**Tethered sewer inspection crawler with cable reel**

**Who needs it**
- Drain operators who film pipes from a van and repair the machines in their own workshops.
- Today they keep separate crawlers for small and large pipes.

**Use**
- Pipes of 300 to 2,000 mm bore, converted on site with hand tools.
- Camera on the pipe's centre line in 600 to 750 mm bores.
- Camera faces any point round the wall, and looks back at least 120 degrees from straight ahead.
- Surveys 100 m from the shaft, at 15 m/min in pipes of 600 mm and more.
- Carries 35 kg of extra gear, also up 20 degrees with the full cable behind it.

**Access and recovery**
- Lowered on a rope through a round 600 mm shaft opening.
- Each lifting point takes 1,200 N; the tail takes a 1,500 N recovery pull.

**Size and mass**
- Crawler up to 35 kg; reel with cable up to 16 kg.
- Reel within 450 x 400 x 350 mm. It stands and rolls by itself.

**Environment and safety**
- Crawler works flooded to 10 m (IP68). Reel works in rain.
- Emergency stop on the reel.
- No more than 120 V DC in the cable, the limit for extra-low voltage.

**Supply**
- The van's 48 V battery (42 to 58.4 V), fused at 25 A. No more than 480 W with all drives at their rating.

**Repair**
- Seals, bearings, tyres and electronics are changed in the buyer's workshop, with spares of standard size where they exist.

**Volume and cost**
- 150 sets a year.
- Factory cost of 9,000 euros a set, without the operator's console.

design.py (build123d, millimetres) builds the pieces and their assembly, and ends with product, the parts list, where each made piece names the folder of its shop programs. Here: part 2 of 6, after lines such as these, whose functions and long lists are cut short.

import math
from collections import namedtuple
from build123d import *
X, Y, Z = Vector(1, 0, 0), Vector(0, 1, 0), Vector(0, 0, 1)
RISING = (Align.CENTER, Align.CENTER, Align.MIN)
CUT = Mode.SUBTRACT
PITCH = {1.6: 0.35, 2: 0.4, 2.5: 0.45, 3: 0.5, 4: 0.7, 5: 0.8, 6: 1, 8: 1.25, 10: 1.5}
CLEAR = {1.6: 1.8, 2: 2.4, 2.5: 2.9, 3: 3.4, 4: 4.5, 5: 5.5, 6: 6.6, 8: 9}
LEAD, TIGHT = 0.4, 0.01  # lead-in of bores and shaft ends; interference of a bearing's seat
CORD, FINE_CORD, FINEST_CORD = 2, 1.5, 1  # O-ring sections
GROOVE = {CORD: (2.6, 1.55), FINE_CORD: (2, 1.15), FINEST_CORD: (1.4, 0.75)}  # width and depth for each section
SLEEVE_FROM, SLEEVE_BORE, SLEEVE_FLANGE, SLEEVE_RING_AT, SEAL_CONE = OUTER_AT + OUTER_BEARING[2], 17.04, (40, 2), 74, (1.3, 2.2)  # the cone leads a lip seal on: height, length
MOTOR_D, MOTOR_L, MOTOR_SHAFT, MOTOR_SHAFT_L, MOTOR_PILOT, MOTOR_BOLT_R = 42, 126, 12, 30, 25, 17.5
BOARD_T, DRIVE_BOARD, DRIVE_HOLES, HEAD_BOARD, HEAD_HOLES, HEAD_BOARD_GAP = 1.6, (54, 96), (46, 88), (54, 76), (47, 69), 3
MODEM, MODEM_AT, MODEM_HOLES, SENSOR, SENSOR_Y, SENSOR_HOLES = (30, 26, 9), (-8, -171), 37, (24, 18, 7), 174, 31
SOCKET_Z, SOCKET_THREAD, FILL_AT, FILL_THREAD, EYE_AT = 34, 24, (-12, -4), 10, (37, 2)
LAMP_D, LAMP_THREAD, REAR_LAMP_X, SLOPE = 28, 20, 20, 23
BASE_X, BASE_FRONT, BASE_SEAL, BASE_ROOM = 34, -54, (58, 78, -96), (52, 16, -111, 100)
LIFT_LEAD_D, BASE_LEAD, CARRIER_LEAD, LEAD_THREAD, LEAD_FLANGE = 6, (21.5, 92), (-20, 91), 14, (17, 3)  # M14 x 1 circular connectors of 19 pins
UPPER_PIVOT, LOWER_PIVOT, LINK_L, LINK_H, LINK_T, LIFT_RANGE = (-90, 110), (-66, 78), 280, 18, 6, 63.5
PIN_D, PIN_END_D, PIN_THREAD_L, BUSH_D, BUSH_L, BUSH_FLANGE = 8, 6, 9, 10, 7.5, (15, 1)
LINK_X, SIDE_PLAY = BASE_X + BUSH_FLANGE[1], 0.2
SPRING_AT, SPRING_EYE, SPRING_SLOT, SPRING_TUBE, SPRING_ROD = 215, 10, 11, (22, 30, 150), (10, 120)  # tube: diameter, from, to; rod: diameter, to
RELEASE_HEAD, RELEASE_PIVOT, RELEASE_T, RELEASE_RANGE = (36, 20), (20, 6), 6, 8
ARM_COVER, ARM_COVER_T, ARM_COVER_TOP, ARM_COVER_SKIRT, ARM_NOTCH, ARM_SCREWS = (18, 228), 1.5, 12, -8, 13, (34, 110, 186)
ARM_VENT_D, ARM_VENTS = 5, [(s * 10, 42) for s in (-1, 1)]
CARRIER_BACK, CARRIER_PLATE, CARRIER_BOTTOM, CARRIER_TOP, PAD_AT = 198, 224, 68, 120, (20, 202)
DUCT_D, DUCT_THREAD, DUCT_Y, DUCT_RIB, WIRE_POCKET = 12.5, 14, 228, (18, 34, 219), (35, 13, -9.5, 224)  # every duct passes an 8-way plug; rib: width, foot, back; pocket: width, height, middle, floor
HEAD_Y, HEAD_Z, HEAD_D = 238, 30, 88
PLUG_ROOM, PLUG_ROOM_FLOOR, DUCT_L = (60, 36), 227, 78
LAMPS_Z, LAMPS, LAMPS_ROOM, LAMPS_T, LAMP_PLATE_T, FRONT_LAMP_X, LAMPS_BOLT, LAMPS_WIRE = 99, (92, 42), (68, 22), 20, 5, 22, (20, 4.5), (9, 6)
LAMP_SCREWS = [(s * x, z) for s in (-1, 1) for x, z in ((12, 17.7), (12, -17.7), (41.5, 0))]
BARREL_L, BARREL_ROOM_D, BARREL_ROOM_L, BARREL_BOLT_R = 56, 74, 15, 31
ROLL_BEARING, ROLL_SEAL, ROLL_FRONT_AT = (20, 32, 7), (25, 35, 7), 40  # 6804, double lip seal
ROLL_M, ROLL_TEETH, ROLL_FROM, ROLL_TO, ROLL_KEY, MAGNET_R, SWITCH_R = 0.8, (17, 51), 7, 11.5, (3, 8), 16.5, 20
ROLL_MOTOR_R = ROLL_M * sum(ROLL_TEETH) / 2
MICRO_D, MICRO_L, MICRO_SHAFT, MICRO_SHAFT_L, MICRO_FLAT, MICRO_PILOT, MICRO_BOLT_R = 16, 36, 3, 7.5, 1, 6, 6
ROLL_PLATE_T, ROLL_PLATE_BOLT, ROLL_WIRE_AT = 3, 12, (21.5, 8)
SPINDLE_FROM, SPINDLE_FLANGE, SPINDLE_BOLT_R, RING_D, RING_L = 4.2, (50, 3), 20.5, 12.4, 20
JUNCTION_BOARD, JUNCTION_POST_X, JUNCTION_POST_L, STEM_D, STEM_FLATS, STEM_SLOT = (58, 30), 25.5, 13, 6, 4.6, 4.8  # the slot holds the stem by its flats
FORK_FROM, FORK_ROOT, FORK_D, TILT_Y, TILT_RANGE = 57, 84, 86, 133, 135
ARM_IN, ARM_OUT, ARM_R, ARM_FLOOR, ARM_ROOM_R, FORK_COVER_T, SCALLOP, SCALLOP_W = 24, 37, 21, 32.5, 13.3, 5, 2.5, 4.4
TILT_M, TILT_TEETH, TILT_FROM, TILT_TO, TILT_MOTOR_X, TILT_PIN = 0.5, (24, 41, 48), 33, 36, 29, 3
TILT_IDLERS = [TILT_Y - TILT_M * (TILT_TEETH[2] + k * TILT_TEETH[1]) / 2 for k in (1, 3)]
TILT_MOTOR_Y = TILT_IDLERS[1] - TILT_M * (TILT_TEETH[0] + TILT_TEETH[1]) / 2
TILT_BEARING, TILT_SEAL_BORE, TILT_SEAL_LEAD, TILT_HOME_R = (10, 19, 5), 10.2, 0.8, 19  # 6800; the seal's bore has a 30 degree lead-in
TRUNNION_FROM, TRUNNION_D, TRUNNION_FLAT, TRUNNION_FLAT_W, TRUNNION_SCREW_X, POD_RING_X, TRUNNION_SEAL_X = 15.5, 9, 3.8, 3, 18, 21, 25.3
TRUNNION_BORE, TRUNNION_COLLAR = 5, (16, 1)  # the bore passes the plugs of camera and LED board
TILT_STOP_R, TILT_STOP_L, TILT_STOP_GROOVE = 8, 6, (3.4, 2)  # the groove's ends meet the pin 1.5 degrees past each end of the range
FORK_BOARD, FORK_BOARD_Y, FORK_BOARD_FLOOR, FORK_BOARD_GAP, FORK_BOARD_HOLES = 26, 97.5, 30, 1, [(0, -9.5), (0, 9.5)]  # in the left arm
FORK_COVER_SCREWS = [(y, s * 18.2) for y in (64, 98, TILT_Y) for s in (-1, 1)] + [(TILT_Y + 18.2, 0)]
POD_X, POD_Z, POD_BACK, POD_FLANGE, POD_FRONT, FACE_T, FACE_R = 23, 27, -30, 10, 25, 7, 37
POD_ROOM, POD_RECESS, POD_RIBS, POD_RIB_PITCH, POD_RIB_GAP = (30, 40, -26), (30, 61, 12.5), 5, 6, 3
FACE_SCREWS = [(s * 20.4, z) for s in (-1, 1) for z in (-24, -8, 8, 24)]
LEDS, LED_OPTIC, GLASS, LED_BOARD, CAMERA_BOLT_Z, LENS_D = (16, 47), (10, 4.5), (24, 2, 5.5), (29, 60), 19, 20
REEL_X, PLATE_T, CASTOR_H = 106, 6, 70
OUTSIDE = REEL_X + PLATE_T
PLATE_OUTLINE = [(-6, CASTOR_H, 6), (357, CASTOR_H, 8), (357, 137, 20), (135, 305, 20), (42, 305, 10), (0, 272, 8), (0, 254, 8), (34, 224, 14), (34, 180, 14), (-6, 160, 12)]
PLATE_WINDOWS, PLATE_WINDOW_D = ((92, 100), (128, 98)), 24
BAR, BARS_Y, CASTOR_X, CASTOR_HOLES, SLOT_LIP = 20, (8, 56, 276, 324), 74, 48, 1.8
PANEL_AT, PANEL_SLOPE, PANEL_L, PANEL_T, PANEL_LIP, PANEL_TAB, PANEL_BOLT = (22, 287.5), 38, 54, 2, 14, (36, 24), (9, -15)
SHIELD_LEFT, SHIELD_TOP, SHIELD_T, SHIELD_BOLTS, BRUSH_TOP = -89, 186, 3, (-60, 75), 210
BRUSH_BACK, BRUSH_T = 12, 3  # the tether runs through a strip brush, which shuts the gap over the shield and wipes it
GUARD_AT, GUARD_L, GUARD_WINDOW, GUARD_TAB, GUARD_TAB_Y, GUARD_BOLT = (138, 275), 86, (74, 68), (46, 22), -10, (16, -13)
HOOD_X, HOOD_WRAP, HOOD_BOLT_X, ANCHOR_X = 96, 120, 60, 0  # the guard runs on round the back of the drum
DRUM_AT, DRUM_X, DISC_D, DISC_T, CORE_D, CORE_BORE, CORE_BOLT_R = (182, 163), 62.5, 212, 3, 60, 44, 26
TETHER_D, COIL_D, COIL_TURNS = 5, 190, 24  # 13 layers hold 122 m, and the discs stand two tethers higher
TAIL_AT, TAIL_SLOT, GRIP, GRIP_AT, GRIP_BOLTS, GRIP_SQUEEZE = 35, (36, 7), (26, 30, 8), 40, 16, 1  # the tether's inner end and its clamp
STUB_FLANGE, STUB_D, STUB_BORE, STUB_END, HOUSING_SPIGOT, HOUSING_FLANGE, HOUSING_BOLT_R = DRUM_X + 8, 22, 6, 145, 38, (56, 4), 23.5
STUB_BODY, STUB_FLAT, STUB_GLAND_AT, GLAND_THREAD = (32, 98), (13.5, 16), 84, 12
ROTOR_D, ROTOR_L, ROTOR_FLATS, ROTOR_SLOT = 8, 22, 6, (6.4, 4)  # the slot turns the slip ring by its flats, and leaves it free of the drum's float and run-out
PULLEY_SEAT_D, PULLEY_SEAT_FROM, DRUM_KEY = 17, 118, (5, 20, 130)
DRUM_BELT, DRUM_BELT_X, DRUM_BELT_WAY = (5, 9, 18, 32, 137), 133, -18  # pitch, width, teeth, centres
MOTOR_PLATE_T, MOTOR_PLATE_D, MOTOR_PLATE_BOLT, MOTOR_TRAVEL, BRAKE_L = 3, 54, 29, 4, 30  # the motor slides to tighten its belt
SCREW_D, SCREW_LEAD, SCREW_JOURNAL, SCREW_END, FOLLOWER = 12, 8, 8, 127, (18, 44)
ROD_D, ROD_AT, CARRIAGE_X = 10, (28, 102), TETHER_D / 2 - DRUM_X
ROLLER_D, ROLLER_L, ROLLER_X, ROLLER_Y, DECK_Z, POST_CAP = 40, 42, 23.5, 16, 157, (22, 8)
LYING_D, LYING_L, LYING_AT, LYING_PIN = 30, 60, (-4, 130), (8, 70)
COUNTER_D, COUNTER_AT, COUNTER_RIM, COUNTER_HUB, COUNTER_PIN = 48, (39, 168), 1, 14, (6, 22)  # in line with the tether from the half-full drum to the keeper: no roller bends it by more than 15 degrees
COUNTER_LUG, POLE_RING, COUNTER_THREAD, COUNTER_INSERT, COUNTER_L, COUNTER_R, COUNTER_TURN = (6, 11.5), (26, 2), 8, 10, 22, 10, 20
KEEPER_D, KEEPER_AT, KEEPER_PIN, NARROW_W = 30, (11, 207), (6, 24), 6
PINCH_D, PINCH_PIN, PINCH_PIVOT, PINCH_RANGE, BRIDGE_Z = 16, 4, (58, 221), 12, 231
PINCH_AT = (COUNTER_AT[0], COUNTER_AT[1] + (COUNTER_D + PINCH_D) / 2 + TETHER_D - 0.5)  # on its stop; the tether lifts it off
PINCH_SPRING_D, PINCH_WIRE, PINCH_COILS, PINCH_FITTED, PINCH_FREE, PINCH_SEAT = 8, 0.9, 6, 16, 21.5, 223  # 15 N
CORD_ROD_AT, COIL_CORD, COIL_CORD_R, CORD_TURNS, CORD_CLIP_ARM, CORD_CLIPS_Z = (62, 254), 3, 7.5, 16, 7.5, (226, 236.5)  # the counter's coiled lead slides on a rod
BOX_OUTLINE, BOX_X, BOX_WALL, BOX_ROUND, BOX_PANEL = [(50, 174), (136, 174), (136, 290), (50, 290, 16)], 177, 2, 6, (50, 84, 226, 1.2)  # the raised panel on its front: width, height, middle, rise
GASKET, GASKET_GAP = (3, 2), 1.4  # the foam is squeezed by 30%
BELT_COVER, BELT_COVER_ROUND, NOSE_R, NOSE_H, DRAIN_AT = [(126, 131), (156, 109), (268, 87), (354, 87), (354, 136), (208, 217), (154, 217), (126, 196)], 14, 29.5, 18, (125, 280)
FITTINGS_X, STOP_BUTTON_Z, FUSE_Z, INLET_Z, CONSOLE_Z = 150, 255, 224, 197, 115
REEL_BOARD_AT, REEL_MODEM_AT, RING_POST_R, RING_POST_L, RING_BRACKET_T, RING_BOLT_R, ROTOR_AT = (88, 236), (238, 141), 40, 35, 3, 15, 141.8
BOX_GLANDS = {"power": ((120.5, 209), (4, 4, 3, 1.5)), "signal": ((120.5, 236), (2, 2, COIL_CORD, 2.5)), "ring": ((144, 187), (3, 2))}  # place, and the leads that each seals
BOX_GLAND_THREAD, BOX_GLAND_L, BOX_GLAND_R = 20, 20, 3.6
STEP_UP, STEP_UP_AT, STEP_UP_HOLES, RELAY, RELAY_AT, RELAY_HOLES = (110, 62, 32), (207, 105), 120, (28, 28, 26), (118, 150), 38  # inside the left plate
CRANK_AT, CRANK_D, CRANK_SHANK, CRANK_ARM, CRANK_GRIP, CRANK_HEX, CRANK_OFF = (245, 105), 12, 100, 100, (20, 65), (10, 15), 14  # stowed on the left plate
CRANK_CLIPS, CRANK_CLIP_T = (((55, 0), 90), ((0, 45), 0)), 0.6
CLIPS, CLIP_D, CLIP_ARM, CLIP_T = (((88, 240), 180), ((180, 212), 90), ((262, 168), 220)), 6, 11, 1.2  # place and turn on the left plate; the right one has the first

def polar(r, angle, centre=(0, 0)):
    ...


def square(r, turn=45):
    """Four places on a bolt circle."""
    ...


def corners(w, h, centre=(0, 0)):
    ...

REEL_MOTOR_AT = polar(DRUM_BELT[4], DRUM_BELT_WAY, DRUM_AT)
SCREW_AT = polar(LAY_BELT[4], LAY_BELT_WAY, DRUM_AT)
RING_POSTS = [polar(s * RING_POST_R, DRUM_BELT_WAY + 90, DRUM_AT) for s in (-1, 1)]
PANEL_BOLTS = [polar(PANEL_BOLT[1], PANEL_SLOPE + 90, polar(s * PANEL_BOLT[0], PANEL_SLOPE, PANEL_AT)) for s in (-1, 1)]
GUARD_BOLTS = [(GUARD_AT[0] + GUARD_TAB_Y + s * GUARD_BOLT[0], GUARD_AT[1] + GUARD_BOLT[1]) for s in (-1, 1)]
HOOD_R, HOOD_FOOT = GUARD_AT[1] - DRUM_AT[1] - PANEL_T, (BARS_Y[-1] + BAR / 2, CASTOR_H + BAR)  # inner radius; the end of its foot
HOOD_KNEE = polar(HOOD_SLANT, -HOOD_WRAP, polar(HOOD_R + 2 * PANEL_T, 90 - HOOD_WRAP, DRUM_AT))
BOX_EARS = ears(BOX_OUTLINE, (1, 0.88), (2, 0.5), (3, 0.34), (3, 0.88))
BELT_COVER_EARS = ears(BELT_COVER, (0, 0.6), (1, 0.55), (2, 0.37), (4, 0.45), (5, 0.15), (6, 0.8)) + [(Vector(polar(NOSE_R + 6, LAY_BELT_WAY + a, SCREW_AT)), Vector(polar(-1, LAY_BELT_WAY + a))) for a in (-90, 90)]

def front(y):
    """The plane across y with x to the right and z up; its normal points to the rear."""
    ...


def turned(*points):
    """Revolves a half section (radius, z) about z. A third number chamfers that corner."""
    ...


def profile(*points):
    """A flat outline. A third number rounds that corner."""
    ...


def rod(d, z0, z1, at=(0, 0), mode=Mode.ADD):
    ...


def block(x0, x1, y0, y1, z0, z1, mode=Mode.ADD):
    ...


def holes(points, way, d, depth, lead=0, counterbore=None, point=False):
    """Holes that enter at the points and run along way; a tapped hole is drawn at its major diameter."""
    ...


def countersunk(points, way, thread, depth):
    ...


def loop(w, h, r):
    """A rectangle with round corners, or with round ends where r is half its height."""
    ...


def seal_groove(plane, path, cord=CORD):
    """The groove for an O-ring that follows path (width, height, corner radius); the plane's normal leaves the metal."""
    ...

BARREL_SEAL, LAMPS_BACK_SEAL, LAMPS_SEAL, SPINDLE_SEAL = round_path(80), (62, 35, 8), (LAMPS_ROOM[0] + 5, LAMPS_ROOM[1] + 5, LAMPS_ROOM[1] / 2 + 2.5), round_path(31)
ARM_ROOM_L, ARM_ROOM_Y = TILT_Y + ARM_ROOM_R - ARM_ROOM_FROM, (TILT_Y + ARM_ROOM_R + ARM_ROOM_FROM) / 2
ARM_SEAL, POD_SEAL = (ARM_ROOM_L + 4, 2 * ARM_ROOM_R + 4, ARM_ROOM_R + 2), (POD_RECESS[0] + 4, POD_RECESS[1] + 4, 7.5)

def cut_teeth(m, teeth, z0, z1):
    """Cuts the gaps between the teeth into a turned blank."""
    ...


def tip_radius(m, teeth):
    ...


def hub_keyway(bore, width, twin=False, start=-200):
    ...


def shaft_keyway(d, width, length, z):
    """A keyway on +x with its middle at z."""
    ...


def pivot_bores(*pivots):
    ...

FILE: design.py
def make_link(upper=False):
    with BuildPart() as link:
        with BuildSketch():
            with Locations((LINK_L / 2, 0)):
                SlotCenterToCenter(LINK_L, LINK_H)
        extrude(amount=LINK_T)
        holes([(x, 0, 0) for x in (0, LINK_L, SPRING_AT)[:2 + upper]], Z, PIN_END_D + 0.05, LINK_T)
        if upper:
            holes([(x, 0, 0) for x in ARM_SCREWS], Z, 4, LINK_T)
    return link.part


def make_upper_link():
    return make_link(upper=True)


def make_pivot_pin():
    """Tempered bar of 600 MPa proof stress, with a hard skin between its shoulders: the gas spring's 2000 N lock bends it with 470 MPa under the skin, and with 570 MPa in it."""
    r, end, tip = PIN_D / 2 - 0.03, PIN_END_D / 2, LINK_X + LINK_T + PIN_THREAD_L
    with BuildPart() as pin:
        turned((0, -tip), (end, -tip, 0.6), (end, -LINK_X), (r, -LINK_X, 0.2), (r, LINK_X, 0.2), (end, LINK_X), (end, tip, 0.6), (0, tip))
    return pin.part


def make_spring_spacer():
    with BuildPart() as spacer:
        turned((4.1, RELEASE_HEAD[1] / 2 + 0.2), (6, RELEASE_HEAD[1] / 2 + 0.2, LEAD), (6, LINK_X - 0.1, LEAD), (4.1, LINK_X - 0.1))
    return spacer.part


def make_arm_cover():
    """Its origin is the middle of the upper rear pivot."""
    t, x = ARM_COVER_T, LINK_X + LINK_T
    with BuildPart() as cover:
        with BuildSketch(front(ARM_COVER[1])):
            add(profile((-x - t, ARM_COVER_SKIRT), (-x, ARM_COVER_SKIRT), (-x, ARM_COVER_TOP, t), (x, ARM_COVER_TOP, t), (x, ARM_COVER_SKIRT), (x + t, ARM_COVER_SKIRT), (x + t, ARM_COVER_TOP + t, 2 * t), (-x - t, ARM_COVER_TOP + t, 2 * t)))
        extrude(amount=ARM_COVER[1] - ARM_COVER[0])
        with BuildSketch(Plane.YZ):  # clears the nuts of the gas spring's pin
            with Locations((SPRING_AT, -7)):
                SlotCenterToCenter(14, ARM_NOTCH, rotation=90)
        extrude(amount=x + t, both=True, mode=CUT)
        holes([(-x - t, y, 0) for y in ARM_SCREWS], X, CLEAR[4], 2 * (x + t))
        holes([(*at, ARM_COVER_TOP) for at in ARM_VENTS], Z, ARM_VENT_D, t)
    return cover.part


def make_carrier():
    (y, z), foot = (UPPER_PIVOT[0] + LINK_L, UPPER_PIVOT[1]), HEAD_Z - HEAD_D / 2
    with BuildPart() as carrier:
        with BuildSketch(front(HEAD_Y)) as outline:
            with Locations((0, HEAD_Z)):
                Circle(HEAD_D / 2)
                Rectangle(2 * BASE_X, CARRIER_TOP - HEAD_Z, align=(Align.CENTER, Align.MIN))
            fillet(outline.vertices().group_by(Axis.Y)[-2], 9)
        extrude(amount=HEAD_Y - y + 10)
        with BuildSketch(Plane.YZ):
            add(profile((HEAD_Y, foot), (HEAD_Y, CARRIER_TOP), (y - 10, CARRIER_TOP, 8), (y - 10, z - 10, 8), (CARRIER_BACK, z - 10), (CARRIER_BACK, CARRIER_BOTTOM), (CARRIER_PLATE, CARRIER_BOTTOM), (CARRIER_PLATE, foot)))
        extrude(amount=HEAD_D, both=True, mode=Mode.INTERSECT)
        with BuildSketch(front(CARRIER_PLATE)):  # a rib covers the wire duct
            half = [(DUCT_RIB[0] / 2, DUCT_RIB[1], 6), (DUCT_RIB[0] / 2, CARRIER_BOTTOM, 8.5), (DUCT_RIB[0] + 2, CARRIER_BOTTOM), (DUCT_RIB[0] + 2, CARRIER_BOTTOM + 2)]
            add(profile(*half, *[(-x, *rest) for x, *rest in half[::-1]]))
        extrude(amount=CARRIER_PLATE - DUCT_RIB[2])
        with BuildSketch(front(HEAD_Y)):  # pilot for the barrel
            with Locations((0, HEAD_Z)):
                Circle(BARREL_ROOM_D / 2 - 0.1)
        extrude(amount=-2)
        pivot_bores((y, z), (LOWER_PIVOT[0] + LINK_L, LOWER_PIVOT[1]))
        seal_groove(Plane((0, HEAD_Y, HEAD_Z), x_dir=X, z_dir=Y), BARREL_SEAL, FINE_CORD)
        seal_groove(Plane((0, HEAD_Y, LAMPS_Z), x_dir=X, z_dir=Y), LAMPS_BACK_SEAL, FINE_CORD)
        holes([(x, CARRIER_PLATE, HEAD_Z + h) for x, h in square(BARREL_BOLT_R)], Y, CLEAR[4], 16)
        holes([(s * LAMPS_BOLT[0], HEAD_Y, LAMPS_Z + LAMPS_BOLT[1]) for s in (-1, 1)], -Y, 4, 11)
        with BuildSketch(front(PLUG_ROOM_FLOOR)):  # room for the junction board's plugs
            with Locations((0, HEAD_Z)):
                RectangleRounded(*PLUG_ROOM, 5.5)
        extrude(amount=PLUG_ROOM_FLOOR - HEAD_Y - 2, mode=CUT)
        holes([(0, DUCT_Y, CARRIER_TOP)], -Z, DUCT_D, DUCT_L, point=True)  # wire duct
        holes([(0, DUCT_Y, CARRIER_TOP)], -Z, DUCT_THREAD, 12)  # M14 x 1.5 for its plug
        with BuildSketch(front(HEAD_Y)):  # the socket's tail comes straight out here, and is turned down the duct by hand
            with Locations((WIRE_POCKET[2], CARRIER_LEAD[1])):
                RectangleRounded(*WIRE_POCKET[:2], 5.5)
        extrude(amount=HEAD_Y - WIRE_POCKET[3], mode=CUT)
        holes([(CARRIER_LEAD[0], CARRIER_BACK, CARRIER_LEAD[1])], Y, LEAD_THREAD, 10)  # M14 x 1 for the lift lead's socket
        holes([(CARRIER_LEAD[0], CARRIER_BACK, CARRIER_LEAD[1])], Y, DUCT_D, HEAD_Y - CARRIER_BACK)
        holes([(BASE_X, DUCT_Y, CARRIER_LEAD[1])], -X, FILL_THREAD - 1, BASE_X, point=True)
        holes([(BASE_X, DUCT_Y, CARRIER_LEAD[1])], -X, FILL_THREAD, 10)  # M10 x 1 for the head's fill valve
    return carrier.part


def make_lamp_housing():
    with BuildPart() as housing:
        with BuildSketch():
            SlotOverall(*LAMPS)
        extrude(amount=LAMPS_T)
        with BuildSketch(Plane.XY.offset(4)):
            SlotOverall(*LAMPS_ROOM)
        extrude(amount=LAMPS_T, mode=CUT)
        seal_groove(Plane.XY.offset(LAMPS_T), LAMPS_SEAL, FINE_CORD)
        holes([(s * LAMPS_BOLT[0], -LAMPS_BOLT[1], 0) for s in (-1, 1)], Z, CLEAR[4], 4)
        holes([(0, LAMPS_WIRE[1], 0)], Z, LAMPS_WIRE[0], 4)
        holes([(x, y, LAMPS_T) for x, y in LAMP_SCREWS], -Z, 2.5, 8)
    return housing.part


def make_lamp_plate():
    with BuildPart() as plate:
        with BuildSketch():
            SlotOverall(*LAMPS)
        extrude(amount=LAMP_PLATE_T)
        chamfer(plate.edges().group_by(Axis.Z)[-1], 0.8)
        holes([(s * FRONT_LAMP_X, 0, 0) for s in (-1, 1)], Z, LAMP_THREAD, LAMP_PLATE_T)  # M20 x 1.5
        holes([(x, y, 0) for x, y in LAMP_SCREWS], Z, CLEAR[2.5], LAMP_PLATE_T)
    return plate.part


# ---- Camera head

def make_barrel():
    r, room, seat, seal, wide = HEAD_D / 2, BARREL_ROOM_D / 2, (ROLL_BEARING[1] - TIGHT) / 2, ROLL_SEAL[1] / 2, ROLL_BEARING[2]
    with BuildPart() as barrel:
        turned((room, 0, LEAD), (r, 0, 0.5), (r, BARREL_L, 4), (seal, BARREL_L, LEAD), (seal, BARREL_L - 7.5), (seat, BARREL_L - 7.5, LEAD), (seat, ROLL_FRONT_AT), (seat - 1.5, ROLL_FRONT_AT),
               (seat - 1.5, BARREL_ROOM_L + wide), (seat, BARREL_ROOM_L + wide), (seat, BARREL_ROOM_L, LEAD), (room, BARREL_ROOM_L))
        holes([(*ROLL_WIRE_AT, BARREL_ROOM_L)], Z, 5, MICRO_L - 4)
        holes([(ROLL_MOTOR_R, 0, BARREL_ROOM_L)], Z, MICRO_D + 0.5, MICRO_L + 0.5)
        holes([(x, y, BARREL_ROOM_L) for x, y in square(BARREL_BOLT_R)], Z, 4, 14)
        holes([(ROLL_MOTOR_R, s * ROLL_PLATE_BOLT, BARREL_ROOM_L) for s in (-1, 1)], Z, 3, 8)
        holes([(-SWITCH_R, 0, BARREL_ROOM_L)], Z, 4.1, 9)  # home switch
        holes([(0, s * JUNCTION_POST_X, BARREL_ROOM_L) for s in (-1, 1)], Z, 2.5, 8)
    return barrel.part


def make_spindle():
    r, land, flange, shoulder = ROLL_BEARING[0] / 2, ROLL_SEAL[0] / 2, FORK_FROM + SPINDLE_FLANGE[1], ROLL_FRONT_AT + ROLL_BEARING[2]
    with BuildPart() as spindle:
        turned((RING_D / 2 + 0.05, SPINDLE_FROM), (r, SPINDLE_FROM, LEAD), (r, ROLL_FROM - 1.3), (r - 0.5, ROLL_FROM - 1.3), (r - 0.5, ROLL_FROM), (r, ROLL_FROM), (r, shoulder),
               (land - SEAL_CONE[0], shoulder), (land, shoulder + SEAL_CONE[1]), (land, FORK_FROM), (SPINDLE_FLANGE[0] / 2, FORK_FROM), (SPINDLE_FLANGE[0] / 2, flange, LEAD), (5, flange, LEAD), (5, SPINDLE_FROM + RING_L), (RING_D / 2 + 0.05, SPINDLE_FROM + RING_L))
        shaft_keyway(ROLL_BEARING[0], ROLL_KEY[0], ROLL_KEY[1] + 0.2, ROLL_FROM + ROLL_KEY[1] / 2)
        countersunk([(x, y, FORK_FROM) for x, y in square(SPINDLE_BOLT_R)], Z, 3, SPINDLE_FLANGE[1])
    return spindle.part


def make_roll_gear():
    bore, hub, tip = ROLL_BEARING[0] / 2 + 0.02, 13, tip_radius(ROLL_M, ROLL_TEETH[1])
    with BuildPart() as gear:
        turned((bore, ROLL_FROM), (tip, ROLL_FROM), (tip, ROLL_TO), (hub, ROLL_TO), (hub, BARREL_ROOM_L), (bore, BARREL_ROOM_L, LEAD))
        cut_teeth(ROLL_M, ROLL_TEETH[1], ROLL_FROM, ROLL_TO)
        hub_keyway(ROLL_BEARING[0], ROLL_KEY[0])
        holes([(-MAGNET_R, 0, ROLL_TO)], -Z, 3.1, 2)  # home magnet
    return gear.part


def d_section(play=0):
    """The section of the small motors' shafts."""
    with BuildSketch() as section:
        Circle(MICRO_SHAFT / 2 + play)
        with Locations((MICRO_FLAT + play, 0)):
            Rectangle(MICRO_SHAFT, MICRO_SHAFT, align=(Align.MIN, Align.CENTER), mode=CUT)
    return section.face()


def make_small_gear(m, teeth, width, bore=None):
    with BuildPart() as gear:
        rod(2 * tip_radius(m, teeth), 0, width)
        cut_teeth(m, teeth, 0, width)
        if bore:
            rod(bore, 0, width, mode=CUT)
        else:
            extrude(d_section(0.02), width, dir=Z, mode=CUT)
    return gear.part


def make_roll_pinion():
    return make_small_gear(ROLL_M, ROLL_TEETH[0], ROLL_TO - ROLL_FROM)


def make_tilt_pinion():
    return make_small_gear(TILT_M, TILT_TEETH[0], TILT_TO - TILT_FROM + 0.5)


def make_tilt_idler():
    return make_small_gear(TILT_M, TILT_TEETH[1], ARM_OUT - ARM_FLOOR - 0.4, TILT_PIN + 0.05)


def make_roll_plate():
    with BuildPart() as plate:
        with BuildSketch():
            SlotCenterToCenter(2 * ROLL_PLATE_BOLT, 9, rotation=90)
        extrude(amount=ROLL_PLATE_T)
        holes([(0, 0, ROLL_PLATE_T)], -Z, MICRO_PILOT + 0.1, ROLL_PLATE_T)
        holes([(0, s * MICRO_BOLT_R, ROLL_PLATE_T) for s in (-1, 1)], -Z, CLEAR[1.6], ROLL_PLATE_T, counterbore=(3.3, 1.7))
        holes([(0, s * ROLL_PLATE_BOLT, 0) for s in (-1, 1)], Z, CLEAR[3], ROLL_PLATE_T)
    return plate.part


def arm_outline():
    return profile((FORK_FROM, -ARM_R), (TILT_Y + ARM_R, -ARM_R, ARM_R - 0.01), (TILT_Y + ARM_R, ARM_R, ARM_R - 0.01), (FORK_FROM, ARM_R))


def make_fork():
    r, floor = FORK_D / 2, FORK_FROM + SPINDLE_FLANGE[1]
    with BuildPart() as fork:
        with BuildSketch(Plane.YZ):  # the root slopes down to the arms
            add(profile((FORK_FROM, -r), (FORK_ROOT - 15, -r), (FORK_ROOT, -ARM_R, 6.5), (FORK_ROOT + 10, -ARM_R), (FORK_ROOT + 10, ARM_R), (FORK_ROOT, ARM_R, 6.5), (FORK_ROOT - 15, r), (FORK_FROM, r)))
            add(arm_outline())
        extrude(amount=ARM_OUT, both=True)
        with BuildSketch(front(FORK_FROM)):
            Circle(r)
        extrude(amount=-2 * TILT_Y, mode=Mode.INTERSECT)
        block(-ARM_IN, ARM_IN, FORK_ROOT, TILT_Y + r, -r, r, CUT)
        holes([(0, FORK_FROM, 0)], Y, SPINDLE_FLANGE[0] + 0.1, SPINDLE_FLANGE[1])
        holes([(0, floor, 0)], Y, 26, 9)
        seal_groove(front(floor), SPINDLE_SEAL, FINE_CORD)
        holes([(x, floor, z) for x, z in square(SPINDLE_BOLT_R)], Y, 3, 9)
        for s in (-1, 1):
            side = Plane((s * ARM_OUT, ARM_ROOM_Y, 0), x_dir=Y, z_dir=s * X)
            with BuildSketch(side):
                SlotOverall(ARM_ROOM_L, 2 * ARM_ROOM_R)
            extrude(amount=ARM_FLOOR - ARM_OUT, mode=CUT)
            seal_groove(side, ARM_SEAL, FINE_CORD)
            holes([(s * ARM_FLOOR, TILT_Y, 0)], -s * X, TILT_BEARING[1], TILT_BEARING[2], 0.3)
            holes([(s * ARM_FLOOR, TILT_Y, 0)], -s * X, TILT_BEARING[1] - 4, TILT_BEARING[2] + 0.4)
            holes([(s * ARM_FLOOR, TILT_Y, 0)], -s * X, TILT_SEAL_BORE, ARM_FLOOR - ARM_IN)
            with Locations(Plane((s * (ARM_FLOOR - TILT_BEARING[2] - 0.4), TILT_Y, 0), z_dir=-s * X)):
                Cone(TILT_SEAL_BORE / 2 + TILT_SEAL_LEAD * math.tan(math.radians(30)), TILT_SEAL_BORE / 2, TILT_SEAL_LEAD, align=RISING, mode=CUT)
            holes([(s * ARM_OUT, y, z) for y, z in FORK_COVER_SCREWS], -s * X, 2, 6)
        holes([(-ARM_FLOOR, TILT_MOTOR_Y, 0)], X, MICRO_D + 0.5, ARM_FLOOR + TILT_MOTOR_X)
        holes([(ARM_FLOOR, TILT_MOTOR_Y, 0)], -X, MICRO_PILOT + 0.1, 4)
        holes([(ARM_FLOOR, TILT_MOTOR_Y, s * MICRO_BOLT_R) for s in (-1, 1)], -X, CLEAR[1.6], 4, counterbore=(3.3, 1.7))
        holes([(ARM_FLOOR, y, 0) for y in TILT_IDLERS], -X, TILT_PIN - 0.02, 6.5)
        with BuildSketch(Plane((-ARM_FLOOR, FORK_BOARD_Y, 0), x_dir=Y, z_dir=X)):  # room for the fork board
            RectangleRounded(FORK_BOARD + 1, 2 * ARM_ROOM_R, 2.2)
        extrude(amount=ARM_FLOOR - FORK_BOARD_FLOOR, mode=CUT)
        holes([(-FORK_BOARD_FLOOR, FORK_BOARD_Y + y, z) for y, z in FORK_BOARD_HOLES], X, 2, 4.7)
        holes([(-ARM_FLOOR, TILT_Y - TILT_HOME_R, 0)], X, 4.1, ARM_FLOOR - ARM_IN - 1)  # home switch, behind a wall
    return fork.part


def make_fork_cover(stop=False):
    with BuildPart() as cover:
        extrude(arm_outline(), FORK_COVER_T)
        chamfer(cover.edges().group_by(Axis.Z)[-1], 2)
        with BuildSketch(Plane.XY.offset(FORK_COVER_T)):  # scallops for the screw heads
            for y, z in FORK_COVER_SCREWS:
                way = Vector(y - TILT_Y if z == 0 else 0, z).normalized()
                SlotCenterPoint(Vector(y, z) + way * 2, (y, z), SCALLOP_W)
        extrude(amount=-SCALLOP, mode=CUT)
        holes([(y, z, 0) for y, z in FORK_COVER_SCREWS], Z, CLEAR[2], FORK_COVER_T)
        if stop:
            holes([(TILT_Y - TILT_STOP_R, 0, 0)], Z, TILT_PIN - 0.02, 3.6)
    return cover.part


def make_gear_cover():
    """It carries the tilt's stop pin, on the side where no wire runs."""
    return make_fork_cover(stop=True)


def ring_groove(r, z, cord, less=0):
    """The corners of an O-ring's groove in a shaft's half section."""
    wide, deep = GROOVE[cord]
    return (r, z - wide / 2), (r - deep + less, z - wide / 2), (r - deep + less, z + wide / 2), (r, z + wide / 2)


TRUNNION_GROOVES = ring_groove(TRUNNION_D / 2, POD_RING_X, FINEST_CORD), ring_groove((TILT_BEARING[0] + TIGHT) / 2, TRUNNION_SEAL_X, FINE_CORD, 0.05)


def make_trunnion(geared=False):
    """One O-ring seals it in the pod, the other turns in the fork."""
    r, seat, head, bore = (TILT_BEARING[0] + TIGHT) / 2, TRUNNION_D / 2, 6.3, 0 if geared else TRUNNION_BORE / 2
    rim, end = (tip_radius(TILT_M, TILT_TEETH[2]), TILT_TO) if geared else (TRUNNION_COLLAR[0] / 2, TILT_FROM + TRUNNION_COLLAR[1])
    with BuildPart() as trunnion:
        turned((bore, TRUNNION_FROM), (seat, TRUNNION_FROM, LEAD), *TRUNNION_GROOVES[0], (seat, POD_X + 0.2), (r, POD_X + 0.2, 0.2), *TRUNNION_GROOVES[1],
               (r, ARM_FLOOR), (head, ARM_FLOOR), (head, TILT_FROM), (rim, TILT_FROM), (rim, end), (0, end) if geared else (bore, end, 1))
        block(-r, r, TRUNNION_FLAT, r, TRUNNION_SCREW_X - TRUNNION_FLAT_W / 2, TRUNNION_SCREW_X + TRUNNION_FLAT_W / 2, CUT)
        if geared:
            cut_teeth(TILT_M, TILT_TEETH[2], TILT_FROM, TILT_TO)
            with BuildSketch(Plane.XY.offset(TILT_TO)):  # groove for the stop pin
                SlotArc(Edge.make_circle(TILT_STOP_R, start_angle=180 - TILT_RANGE, end_angle=180 + TILT_RANGE), TILT_STOP_GROOVE[0])
            extrude(amount=-TILT_STOP_GROOVE[1], mode=CUT)
    return trunnion.part


def make_tilt_gear():
    return make_trunnion(geared=True)


def face_outline():
    with BuildSketch() as face:
        Rectangle(2 * POD_X, 3 * FACE_R)
        Circle(FACE_R, mode=Mode.INTERSECT)
        fillet(face.vertices(), 4)
    return face.face()


def make_pod():
    with BuildPart() as pod:
        with BuildSketch(Plane.YZ):
            add(profile((POD_FLANGE, -POD_Z), (POD_FLANGE, POD_Z), (POD_BACK, POD_Z, 10), (POD_BACK, -POD_Z, 10)))
        extrude(amount=POD_X, both=True)
        with BuildSketch(Plane.XY.offset(POD_Z - 3), Plane.XY.offset(-POD_Z)):  # cooling ribs
            with Locations((0, POD_BACK / 2)):
                with GridLocations(POD_RIB_PITCH, 0, POD_RIBS, 1):
                    SlotOverall(2 * POD_FLANGE - POD_BACK - 8, POD_RIB_GAP, rotation=90)
        extrude(amount=3, mode=CUT)
        extrude(front(POD_FRONT) * face_outline(), POD_FRONT - POD_FLANGE, dir=-Y)
        for w, h, floor in (POD_ROOM, POD_RECESS):
            with BuildSketch(front(POD_FRONT)):
                RectangleRounded(w, h, 5.5)
            extrude(amount=POD_FRONT - floor, mode=CUT)
        seal_groove(Plane((0, POD_FRONT, 0), x_dir=X, z_dir=Y), POD_SEAL, FINE_CORD)
        holes([(x, POD_FRONT, z) for x, z in FACE_SCREWS], -Y, 2, 6)
        for s in (-1, 1):
            holes([(s * POD_X, 0, 0)], -s * X, TRUNNION_D + 0.03, POD_X, 0.6)
            holes([(s * TRUNNION_SCREW_X, 0, POD_Z)], -Z, 3, POD_Z, counterbore=(4 - PITCH[4], 15))  # set screw
            holes([(s * TRUNNION_SCREW_X, 0, POD_Z)], -Z, 4, 8)  # for the screw that seals it in
        holes([(-POD_X, -TILT_HOME_R, 0)], X, 3.1, 2)  # home magnet
    return pod.part


def make_face_plate():
    with BuildPart() as plate:
        extrude(face_outline(), FACE_T)
        chamfer(plate.edges().group_by(Axis.Z)[-1], 2)
        with BuildSketch(Plane.XY.offset(FACE_T)):  # scallops for the screw heads
            for x, y in FACE_SCREWS:
                SlotCenterPoint((x + math.copysign(2, x), y), (x, y), SCALLOP_W)
        extrude(amount=-SCALLOP, mode=CUT)
        holes([(x, y, 0) for x, y in FACE_SCREWS], Z, CLEAR[2], FACE_T)
        holes([(0, 0, 0)], Z, GLASS[0] + 0.2, GLASS[2])
        holes([(0, 0, FACE_T)], -Z, GLASS[0] - 3, FACE_T, 1)
        holes([(x, y, FACE_T) for x, y in corners(*LEDS)], -Z, 7, FACE_T, counterbore=(LED_OPTIC[0] + 0.1, LED_OPTIC[1]))
        holes([(0, s * CAMERA_BOLT_Z, 0) for s in (-1, 1)], Z, 2, 5)
    return plate.part


def make_board(size, hole_pattern, hole):
    with BuildPart() as board:
        with BuildSketch():
            RectangleRounded(*size, 2)
            with Locations(*corners(*hole_pattern)):
                Circle(hole / 2, mode=CUT)
        extrude(amount=BOARD_T)
    return board.part


def make_drive_board():
    return make_board(DRIVE_BOARD, DRIVE_HOLES, 3.2)


def make_head_board():
    return make_board(HEAD_BOARD, HEAD_HOLES, 2.7)


def make_junction_board():
    with BuildPart() as board:
        with BuildSketch():
            RectangleRounded(*JUNCTION_BOARD, 4)
            with Locations((0, (STEM_D - JUNCTION_BOARD[1]) / 2 + 0.5)):  # open to the edge, so that the stem's leads go in with their plug on
                RectangleRounded(STEM_SLOT, JUNCTION_BOARD[1], 1.2, mode=CUT)
            with Locations((JUNCTION_POST_X, 0), (-JUNCTION_POST_X, 0)):
                Circle(1.35, mode=CUT)
        extrude(amount=BOARD_T)
    return board.part


def make_fork_board():
    with BuildPart() as board:
        with BuildSketch():
            RectangleRounded(FORK_BOARD, FORK_BOARD, 2)
            with Locations(*FORK_BOARD_HOLES):
                Circle(1.1, mode=CUT)
        extrude(amount=BOARD_T)
    return board.part


def make_led_board():
    with BuildPart() as board:
        with BuildSketch():
            RectangleRounded(*LED_BOARD, 5.5)
            Circle(LENS_D / 2 + 0.5, mode=CUT)
            with Locations((0, CAMERA_BOLT_Z), (0, -CAMERA_BOLT_Z)):
                Circle(1.1, mode=CUT)
        extrude(amount=BOARD_T)
    return board.part

# ---- Reel. Flat pieces that stand across it are drawn with x along the reel and y up.

def make_reel_plate(left=False):
    through = lambda points, d: holes([(*p, 0) for p in points], Z, d, PLATE_T)
    with BuildPart() as plate:
        extrude(profile(*PLATE_OUTLINE), PLATE_T)
        through([DRUM_AT], HOUSING_SPIGOT + 0.5)
        through([(DRUM_AT[0] + x, DRUM_AT[1] + y) for x, y in square(HOUSING_BOLT_R, 0)], 4)
        through([(y, CASTOR_H + BAR / 2) for y in BARS_Y] + [ROD_AT, CORD_ROD_AT], CLEAR[5])
        through([SCREW_AT], BUSH_D)
        through(PANEL_BOLTS + GUARD_BOLTS, CLEAR[4])
        through([BOX_GLANDS[name][0] for name in (("power", "signal") if left else ("ring",))], BOX_GLAND_THREAD)  # M20 x 1.5
        through([(p.X, p.Y) for p, _ in (BOX_EARS if left else BELT_COVER_EARS)], 4)
        through([polar(CLIP_ARM, turn, at) for at, turn in (CLIPS if left else CLIPS[:1])], 4)
        if left:
            through(PLATE_WINDOWS, PLATE_WINDOW_D)
            through([(CORD_ROD_AT[0], CORD_CLIPS_Z[0])], 4)
            through(corners(*DRIVE_HOLES, REEL_BOARD_AT), 3)  # it carries board, converter, relay and crank
            through([(at[0] + s * apart / 2, at[1]) for at, apart in ((STEP_UP_AT, STEP_UP_HOLES), (RELAY_AT, RELAY_HOLES)) for s in (-1, 1)], 4)
            through([(CRANK_AT[0] + x, CRANK_AT[1] + y) for (x, y), _ in CRANK_CLIPS], 4)
        else:  # it carries motor, slip ring and modem
            through([REEL_MOTOR_AT], MOTOR_D + MOTOR_TRAVEL + 1)
            through([polar(s * MOTOR_PLATE_BOLT, DRUM_BELT_WAY, REEL_MOTOR_AT) for s in (-1, 1)], 4)
            through(RING_POSTS, 4)
            through([(REEL_MODEM_AT[0] + s * MODEM_HOLES / 2, REEL_MODEM_AT[1]) for s in (-1, 1)], 2.5)
    return plate.part


def make_left_plate():
    return make_reel_plate(left=True)


def make_motor_plate():
    """Its x runs away from the drum."""
    with BuildPart() as plate:
        with BuildSketch():
            Circle(MOTOR_PLATE_D / 2)
            SlotCenterToCenter(2 * MOTOR_PLATE_BOLT, 16)
            Circle(MOTOR_PILOT / 2 + 0.15, mode=CUT)
            with Locations((MOTOR_PLATE_BOLT, 0), (-MOTOR_PLATE_BOLT, 0)):
                SlotCenterToCenter(MOTOR_TRAVEL, CLEAR[4], mode=CUT)
        extrude(amount=MOTOR_PLATE_T)
        holes([(x, y, 0) for x, y in square(MOTOR_BOLT_R)], Z, CLEAR[4], MOTOR_PLATE_T)
    return plate.part


def bar_section():
    """20 x 20 profile with four slots 6 wide; its corners as (x, y)."""
    h = BAR / 2
    side = [(h, -h + 1), (h, -3.1), (h - SLOT_LIP, -3.1), (h - SLOT_LIP, -5.5), (6.6, -5.5), (3.9, -2.8), (3.9, 2.8), (6.6, 5.5), (h - SLOT_LIP, 5.5), (h - SLOT_LIP, 3.1), (h, 3.1), (h, h - 1)]
    return [(x * c - y * s, x * s + y * c) for c, s in ((1, 0), (0, 1), (-1, 0), (0, -1)) for x, y in side]


def make_base_bar():
    with BuildPart() as bar:
        extrude(profile(*bar_section()), REEL_X, both=True)
        rod(4.2, -REEL_X, REEL_X, mode=CUT)
        for s in (-1, 1):
            holes([(0, 0, s * REEL_X)], -s * Z, 5, 14)
    return bar.part


def channel(half, deep):
    """The section of a sheet with both ends bent down; its outer face lies on the origin."""
    t, a = PANEL_T, half
    return profile((-a, -deep), (-a + t, -deep), (-a + t, -t, t), (a - t, -t, t), (a - t, -deep), (a, -deep), (a, 0, 2 * t), (-a, 0, 2 * t))


def make_top_panel():
    with BuildPart() as panel:
        extrude(Plane.YZ * channel(PANEL_L / 2, PANEL_LIP), REEL_X - 2 * PANEL_T - 1, both=True)
        extrude(Plane.XZ * channel(REEL_X, PANEL_TAB[1]), PANEL_TAB[0] / 2, both=True)
        holes([(-REEL_X, s * PANEL_BOLT[0], PANEL_BOLT[1]) for s in (-1, 1)], X, CLEAR[4], 2 * REEL_X)
    return panel.part


def make_drum_guard():
    end = 90 - HOOD_WRAP
    with BuildPart() as guard:
        with BuildSketch(Plane.YZ.shift_origin((0, -GUARD_AT[0], -GUARD_AT[1]))):  # the hood passes between drum and motor, and stands on the rear bars
            with BuildLine():
                for k in (0, PANEL_T):
                    roll = CenterArc(DRUM_AT, HOOD_R + k, end, HOOD_WRAP)
                    knee = CenterArc(HOOD_KNEE, 2 * PANEL_T - k, end + 180, HOOD_WRAP)
                    Line((GUARD_AT[0], DRUM_AT[1] + HOOD_R + k), roll @ 1)
                    Line(roll @ 0, knee @ 0)
                    Line(knee @ 1, (HOOD_FOOT[0], HOOD_FOOT[1] + k))
                Line(GUARD_AT, (GUARD_AT[0], GUARD_AT[1] - PANEL_T))
                Line(HOOD_FOOT, (HOOD_FOOT[0], HOOD_FOOT[1] + PANEL_T))
            make_face()
        extrude(amount=HOOD_X, both=True)
        holes([(s * HOOD_BOLT_X, BARS_Y[-1] - GUARD_AT[0], HOOD_FOOT[1] - GUARD_AT[1]) for s in (-1, 1)], Z, CLEAR[6], PANEL_T)
        with BuildSketch():
            RectangleRounded(2 * (REEL_X - 2 * PANEL_T - 1), GUARD_L, 5)
        extrude(amount=-PANEL_T)
        extrude(front(GUARD_TAB_Y) * channel(REEL_X, GUARD_TAB[1]), GUARD_TAB[0] / 2, both=True)
        with BuildSketch():
            RectangleRounded(*GUARD_WINDOW, 6)
        extrude(amount=-PANEL_T, mode=CUT)
        holes([(-REEL_X, y - GUARD_AT[0], GUARD_BOLT[1]) for y, _ in GUARD_BOLTS], X, CLEAR[4], 2 * REEL_X)
    return guard.part


def make_shield():
    with BuildPart() as shield:
        extrude(profile((SHIELD_LEFT, CASTOR_H + 2, 3), (REEL_X - 1, CASTOR_H + 2, 3), (REEL_X - 1, SHIELD_TOP, 3), (SHIELD_LEFT, SHIELD_TOP, 3)), SHIELD_T)
        holes([(x, CASTOR_H + BAR / 2, 0) for x in SHIELD_BOLTS], Z, CLEAR[5], SHIELD_T)
        holes([(x, SHIELD_TOP - BRUSH_BACK / 2, 0) for x in SHIELD_BOLTS], Z, 3, SHIELD_T)
    return shield.part


def make_drum_core():
    with BuildPart() as core:
        turned((CORE_BORE / 2, -DRUM_X), (CORE_D / 2, -DRUM_X), (CORE_D / 2, DRUM_X), (CORE_BORE / 2, DRUM_X))
        for s in (-1, 1):
            holes([(x, y, s * DRUM_X) for x, y in square(CORE_BOLT_R)], -s * Z, 4, 12)
    return core.part


def make_drum_disc():
    with BuildPart() as disc:
        rod(DISC_D, 0, DISC_T)
        rod(CORE_BORE + 0.1, 0, DISC_T, mode=CUT)
        holes([(x, y, 0) for x, y in square(CORE_BOLT_R)], Z, CLEAR[4], DISC_T)
        with BuildSketch():  # the tether's inner end comes out to its clamp
            with Locations((TAIL_AT, 0)):
                SlotOverall(*TAIL_SLOT, rotation=90)
        extrude(amount=DISC_T, mode=CUT)
        countersunk([(TAIL_AT + s * GRIP_BOLTS / 2, GRIP_AT, 0) for s in (-1, 1)], Z, 4, DISC_T)
    return disc.part


def make_tether_clamp():
    w, length, h = GRIP
    with BuildPart() as clamp:
        extrude(loop(w, length, 3), h)
        block(-TETHER_D / 2, TETHER_D / 2, -length, length, 0, TETHER_D - GRIP_SQUEEZE, CUT)
        holes([(s * GRIP_BOLTS / 2, 0, 0) for s in (-1, 1)], Z, CLEAR[4], h)
    return clamp.part


def make_drum_stub(driven=False):
    pilot, r, journal, body = CORE_BORE / 2 - 0.15, STUB_D / 2, ROLL_BEARING[0] / 2, STUB_BODY[0] / 2
    seat, pulleys = DRUM_X + DISC_T, PULLEY_SEAT_D / 2
    neck = [(body, STUB_FLANGE), (body, STUB_BODY[1], 1), (r, STUB_BODY[1])] if driven else [(r, STUB_FLANGE)]
    end = [(journal, PULLEY_SEAT_FROM, 0.3), (pulleys, PULLEY_SEAT_FROM), (pulleys, STUB_END, LEAD), (0, STUB_END)] if driven else [(journal, OUTSIDE, LEAD), (0, OUTSIDE)]
    with BuildPart() as stub:
        turned((0, DRUM_X - 4), (pilot, DRUM_X - 4, 0.8), (pilot, seat), (CORE_D / 2 + 1, seat), (CORE_D / 2 + 1, STUB_FLANGE, 0.5), *neck, (r, REEL_X - 1), (journal, REEL_X - 1), *end)
        countersunk([(x, y, STUB_FLANGE) for x, y in square(CORE_BOLT_R)], -Z, 4, STUB_FLANGE - seat)
        if driven:  # the tether enters through a gland, and its cores run on to the slip ring
            flat, wide = STUB_FLAT
            shaft_keyway(PULLEY_SEAT_D, *DRUM_KEY)
            block(-body, body, flat, body, STUB_GLAND_AT - wide / 2, STUB_GLAND_AT + wide / 2, CUT)
            holes([(0, flat, STUB_GLAND_AT)], -Y, GLAND_THREAD, flat)  # M12 x 1.5
            holes([(0, 0, STUB_END)], -Z, STUB_BORE, STUB_END - STUB_GLAND_AT + 5)
            block(-ROTOR_SLOT[0] / 2, ROTOR_SLOT[0] / 2, -body, body, STUB_END - ROTOR_SLOT[1], STUB_END, CUT)
        else:  # socket for the hand crank, with room for the broach's chips
            holes([(0, 0, OUTSIDE)], -Z, CRANK_HEX[0] + 0.2, CRANK_HEX[1] + 4)
            hexagon(CRANK_HEX[0] + 0.25, OUTSIDE - CRANK_HEX[1], OUTSIDE, CUT)
    return stub.part


def make_drive_stub():
    return make_drum_stub(driven=True)


def make_bearing_housing():
    z0, z1, seat = REEL_X - 1, OUTSIDE, ROLL_BEARING[1] / 2 + 0.01
    with BuildPart() as housing:
        turned((seat, z0, LEAD), (HOUSING_SPIGOT / 2, z0, 0.5), (HOUSING_SPIGOT / 2, z1), (HOUSING_FLANGE[0] / 2, z1), (HOUSING_FLANGE[0] / 2, z1 + HOUSING_FLANGE[1], 0.5), (seat - 2, z1 + HOUSING_FLANGE[1]), (seat - 2, z1 + 0.4), (seat, z1 + 0.4))  # 0.4 of end float
        holes([(x, y, z1) for x, y in square(HOUSING_BOLT_R, 0)], Z, CLEAR[4], HOUSING_FLANGE[1])
    return housing.part


def make_guide_rod():
    with BuildPart() as guide:
        turned((0, -REEL_X), (ROD_D / 2, -REEL_X, LEAD), (ROD_D / 2, REEL_X, LEAD), (0, REEL_X))
        for s in (-1, 1):
            holes([(0, 0, s * REEL_X)], -s * Z, 5, 14)
    return guide.part


def make_carriage():
    cheek, half, y = LYING_L / 2 + 0.5, FOLLOWER[1] / 2, COUNTER_AT[0]
    nose, chin, tail, top = KEEPER_AT[0] - 7, DECK_Z + ROLLER_L + 1.2, PINCH_PIVOT[0] + 11, PINCH_SEAT + PINCH_FITTED + 3
    with BuildPart() as carriage:
        with BuildSketch(Plane.YZ):
            add(profile((18, 92, 6), (42, 92, 6), (64, 116, 8), (64, DECK_Z, 4), (18, DECK_Z)))
        extrude(amount=half, both=True)
        with BuildSketch(Plane.YZ):  # deck and cheeks
            add(profile((LYING_AT[0] - 8, LYING_AT[1] - 8, 7), (26, LYING_AT[1] - 8, 4), (26, DECK_Z), (6, DECK_Z, 3), (LYING_AT[0] - 8, LYING_AT[1] + 4, 7)))
        extrude(amount=LYING_PIN[1] / 2, both=True)
        block(-cheek, cheek, -20, 12, 100, DECK_Z - 10, CUT)
        block(-cheek, cheek, -20, 6, 100, DECK_Z, CUT)
        with BuildSketch(Plane.YZ):  # a tunnel round the tether carries measuring wheel, pinch arm and keeper
            add(profile((y - 6, DECK_Z), (y + 21, DECK_Z), (y + 21, BRUSH_TOP - 4, 4), (tail, BRUSH_TOP + 8, 6), (tail, top, 3), (y - 9, top, 4), (y - 11, KEEPER_AT[1] + 10, 6),
                        (nose, KEEPER_AT[1] + 7, 6), (nose, chin, 6), (y - 6, chin)))
        extrude(amount=COUNTER_LUG[1], both=True)
        block(-COUNTER_LUG[0], COUNTER_LUG[0], nose, tail, DECK_Z, BRIDGE_Z, CUT)
        holes([(-COUNTER_LUG[0], *COUNTER_AT)], X, COUNTER_D + 2 * COUNTER_RIM + 4, 2 * COUNTER_LUG[0])  # the wheel's well is open to the rear, and drains there
        block(-COUNTER_LUG[0], COUNTER_LUG[0], y, tail, COUNTER_AT[1] - COUNTER_D / 2 - COUNTER_RIM - 2, DECK_Z, CUT)
        holes([(COUNTER_LUG[1], *polar(COUNTER_R, COUNTER_TURN, COUNTER_AT))], -X, COUNTER_INSERT, COUNTER_LUG[1])  # for the counter's heat-set insert
        holes([(COUNTER_LUG[1], CORD_ROD_AT[0], CORD_CLIPS_Z[1])], -X, CLEAR[4], 2 * COUNTER_LUG[1])
        holes([(0, y, BRIDGE_Z)], Z, PINCH_SPRING_D + 0.8, PINCH_SEAT + PINCH_FITTED - BRIDGE_Z)
        for at, pin in ((KEEPER_AT, KEEPER_PIN[0]), (COUNTER_AT, COUNTER_PIN[0]), (PINCH_PIVOT, PINCH_PIN)):
            holes([(COUNTER_LUG[1], *at)], -X, pin - 0.05, 2 * COUNTER_LUG[1])
        holes([(-half, *SCREW_AT)], X, FOLLOWER[0] + 0.4, 2 * half)
        holes([(-half, *ROD_AT)], X, ROD_D + 0.5, 2 * half)
        holes([(-LYING_PIN[1] / 2, *LYING_AT)], X, LYING_PIN[0] - 0.05, LYING_PIN[1])
        holes([(s * ROLLER_X, ROLLER_Y, DECK_Z) for s in (-1, 1)], -Z, 6, 13)  # for heat-set inserts
    return carriage.part


def make_pinch_arm():
    """Its tail meets the carriage's bridge when there is no tether under the roller, and its nose at the end of its lift."""
    (y, z), (u, v), half = PINCH_AT, PINCH_PIVOT, COUNTER_LUG[0] - 0.3
    swing = math.radians(PINCH_RANGE)
    top = v + (BRIDGE_Z - v - (u - y + 6) * math.sin(swing)) / math.cos(swing)
    with BuildPart() as arm:
        with BuildSketch(Plane.YZ):
            add(profile((y - 6, z - 5, 4), (y + 5, z - 5, 4), (y + 12, v - 5, 3), (u + 5, v - 5, 4), (u + 10, BRIDGE_Z), (u + 6, BRIDGE_Z), (u + 4, top), (y - 6, top)))
        extrude(amount=half, both=True)
        holes([(-NARROW_W / 2 - 0.3, y, z)], X, PINCH_D + 2, NARROW_W + 0.6)
        block(-NARROW_W / 2 - 0.3, NARROW_W / 2 + 0.3, y, y + 14, z - 6, z + PINCH_D / 2 + 1, CUT)
        holes([(0, y, top)], -Z, PINCH_SPRING_D + 0.8, top - PINCH_SEAT)
        holes([(half, *PINCH_AT), (half, *PINCH_PIVOT)], -X, PINCH_PIN + 0.1, 2 * half)
    return arm.part


def make_pinch_roller():
    bore, half = PINCH_PIN / 2 + 0.05, NARROW_W / 2
    with BuildPart() as roller:
        turned((bore, -half), (PINCH_D / 2, -half), (PINCH_D / 2, half), (bore, half))
    return roller.part


def make_keeper_roller():
    """It shuts the gap between the upright rollers from above."""
    bore, hub, half, end = KEEPER_PIN[0] / 2 + 0.05, KEEPER_PIN[0], NARROW_W / 2, COUNTER_LUG[0] - 0.25
    with BuildPart() as roller:
        turned((bore, -end), (hub, -end), (hub, -half), (KEEPER_D / 2, -half), (KEEPER_D / 2, half), (hub, half), (hub, end), (bore, end))
    return roller.part


def make_pinch_spring():
    with BuildPart() as spring:
        rod(PINCH_SPRING_D, 0, PINCH_FITTED)
        rod(PINCH_SPRING_D - 2 * PINCH_WIRE, 0, PINCH_FITTED, mode=CUT)
    return spring.part


def make_upright_roller():
    with BuildPart() as roller:
        turned((5.1, 0.3), (ROLLER_D / 2, 0.3, 2), (ROLLER_D / 2, ROLLER_L, 5), (5.1, ROLLER_L))
    return roller.part


def make_roller_post():
    top = ROLLER_L + 0.3 + POST_CAP[1]
    with BuildPart() as post:
        turned((CLEAR[5] / 2, 0), (5, 0, LEAD), (5, ROLLER_L + 0.3), (POST_CAP[0] / 2, ROLLER_L + 0.3), (POST_CAP[0] / 2, top, 2), (4.75, top), (4.75, top - 5.5), (CLEAR[5] / 2, top - 5.5))
    return post.part


def make_lying_roller():
    with BuildPart() as roller:
        turned((4.1, -LYING_L / 2), (LYING_D / 2, -LYING_L / 2, 1.5), (LYING_D / 2, LYING_L / 2, 1.5), (4.1, LYING_L / 2))
    return roller.part


def make_roller_pin():
    r, end = LYING_PIN[0] / 2, LYING_PIN[1] / 2
    with BuildPart() as pin:
        turned((0, -end), (r, -end, 0.8), (r, end, LEAD), (0, end))
    return pin.part


def make_measuring_wheel():
    bore, hub, r, half, end = COUNTER_PIN[0] / 2 + 0.05, COUNTER_HUB / 2 + 0.04, COUNTER_D / 2, NARROW_W / 2, COUNTER_LUG[0] - 0.25
    side = [(bore, end), (hub, end), (hub, half), (r + COUNTER_RIM, half), (r + COUNTER_RIM, half - COUNTER_RIM), (r, half - COUNTER_RIM)]
    with BuildPart() as wheel:
        turned(*side, *[(q, -z) for q, z in side[::-1]])
    return wheel.part


def box_plan(outline, edge):
    return profile(*[(*p, edge + 3)[:3] for p in outline])


def inset(plan, by):
    return Face(plan.outer_wire().offset_2d(-by)) if by else plan


def box_body(side, plan, deep, edge, wall):
    """A lump with round edges on the outside of a plate, less a wall."""
    with BuildPart() as body:
        extrude(Plane.YZ.offset(side * OUTSIDE) * inset(plan, wall), deep - wall, dir=side * X)
        fillet(body.edges().group_by(Axis.X)[-1 if side > 0 else 0], edge - wall)
    return body.part


def box_shell(side, lugs, *bodies):
    """A cover on the left (-1) or right (1) plate. Each body is a plan, a depth and the radius of its edge."""
    seat = Plane.YZ.offset(side * OUTSIDE)
    for body in bodies:
        add(box_body(side, *body, 0))
    with BuildSketch(seat) as feet:
        for at, inward in lugs:
            with Locations(Location(at, math.degrees(math.atan2(inward.Y, inward.X)))):
                Circle(5.5)
                Rectangle(7.5, 11, align=(Align.MIN, Align.CENTER))
    extrude(feet.sketch, side * BOX_WALL)
    for body in bodies:
        add(box_body(side, *body, BOX_WALL), mode=CUT)
    holes([seat.from_local_coords(at) for at, _ in lugs], side * X, CLEAR[4], BOX_WALL)


def nose_plan():
    """Over the belt to the reversing screw."""
    with BuildSketch() as nose:
        SlotCenterPoint((Vector(DRUM_AT) + Vector(SCREW_AT)) / 2, SCREW_AT, 2 * NOSE_R)
    return nose.face()


def gasket_plan(side, wider=0):
    """A strip inside the wall of the left (-1) or right (1) cover."""
    first, *others = [box_plan(BOX_OUTLINE, BOX_ROUND)] if side < 0 else [box_plan(BELT_COVER, BELT_COVER_ROUND), nose_plan()]
    outer, inner = (sum((inset(plan, by) for plan in others), inset(first, by)) for by in (BOX_WALL + 0.2 - wider, BOX_WALL + 0.2 + GASKET[0]))
    return outer - inner


def make_side_box():
    with BuildPart() as box:
        box_shell(-1, BOX_EARS, (box_plan(BOX_OUTLINE, BOX_ROUND), BOX_X - OUTSIDE, BOX_ROUND))
        extrude(Plane.YZ.offset(-OUTSIDE - GASKET_GAP) * gasket_plan(-1, 1), BOX_WALL, dir=-X)  # ledge for the gasket
        with BuildSketch(front(min(BOX_OUTLINE)[0])):
            with Locations((-(OUTSIDE + BOX_X) / 2, BOX_PANEL[2])):
                RectangleRounded(*BOX_PANEL[:2], 3)
        extrude(amount=BOX_PANEL[3])
        for z, d in ((STOP_BUTTON_Z, 22.4), (FUSE_Z, 16.4), (INLET_Z, 20.4)):
            holes([(-FITTINGS_X, max(BOX_OUTLINE)[0], z)], -Y, d, BOX_WALL + 1)
        holes([(-FITTINGS_X, REEL_BOARD_AT[0], min(BOX_OUTLINE)[1])], Z, 2, BOX_WALL + 1)  # drain
    return box.part


def make_belt_cover():
    with BuildPart() as cover:
        box_shell(1, BELT_COVER_EARS, (box_plan(BELT_COVER, BELT_COVER_ROUND), BOX_X - OUTSIDE, BELT_COVER_ROUND), (nose_plan(), NOSE_H, 2 * BOX_WALL))
        extrude(Plane.YZ.offset(OUTSIDE + GASKET_GAP) * gasket_plan(1, 1), BOX_WALL, dir=X)  # ledge for the gasket
        holes([(FITTINGS_X, max(BELT_COVER)[0], CONSOLE_Z)], -Y, 16.4, BOX_WALL + 1)
        holes([(*DRAIN_AT, min(z for _, z in BELT_COVER))], Z, 2, BOX_WALL + 1)  # drain
    return cover.part


def make_ring_bracket():
    with BuildPart() as bracket:
        with BuildSketch():
            Circle(20)
            SlotCenterToCenter(2 * RING_POST_R, 14)
        extrude(amount=RING_BRACKET_T)
        rod(12, 0, RING_BRACKET_T, mode=CUT)
        holes([(s * RING_POST_R, 0, 0) for s in (-1, 1)], Z, CLEAR[4], RING_BRACKET_T)
        holes([(0, s * RING_BOLT_R, 0) for s in (-1, 1)], Z, 3, RING_BRACKET_T)
    return bracket.part


# ---- Bought parts

def hexagon(across, z0, z1, mode=Mode.ADD):
    extrude(Face(Wire.make_polygon([(*polar(across / math.sqrt(3), 60 * k), z0) for k in range(6)])), z1 - z0, dir=Z, mode=mode)
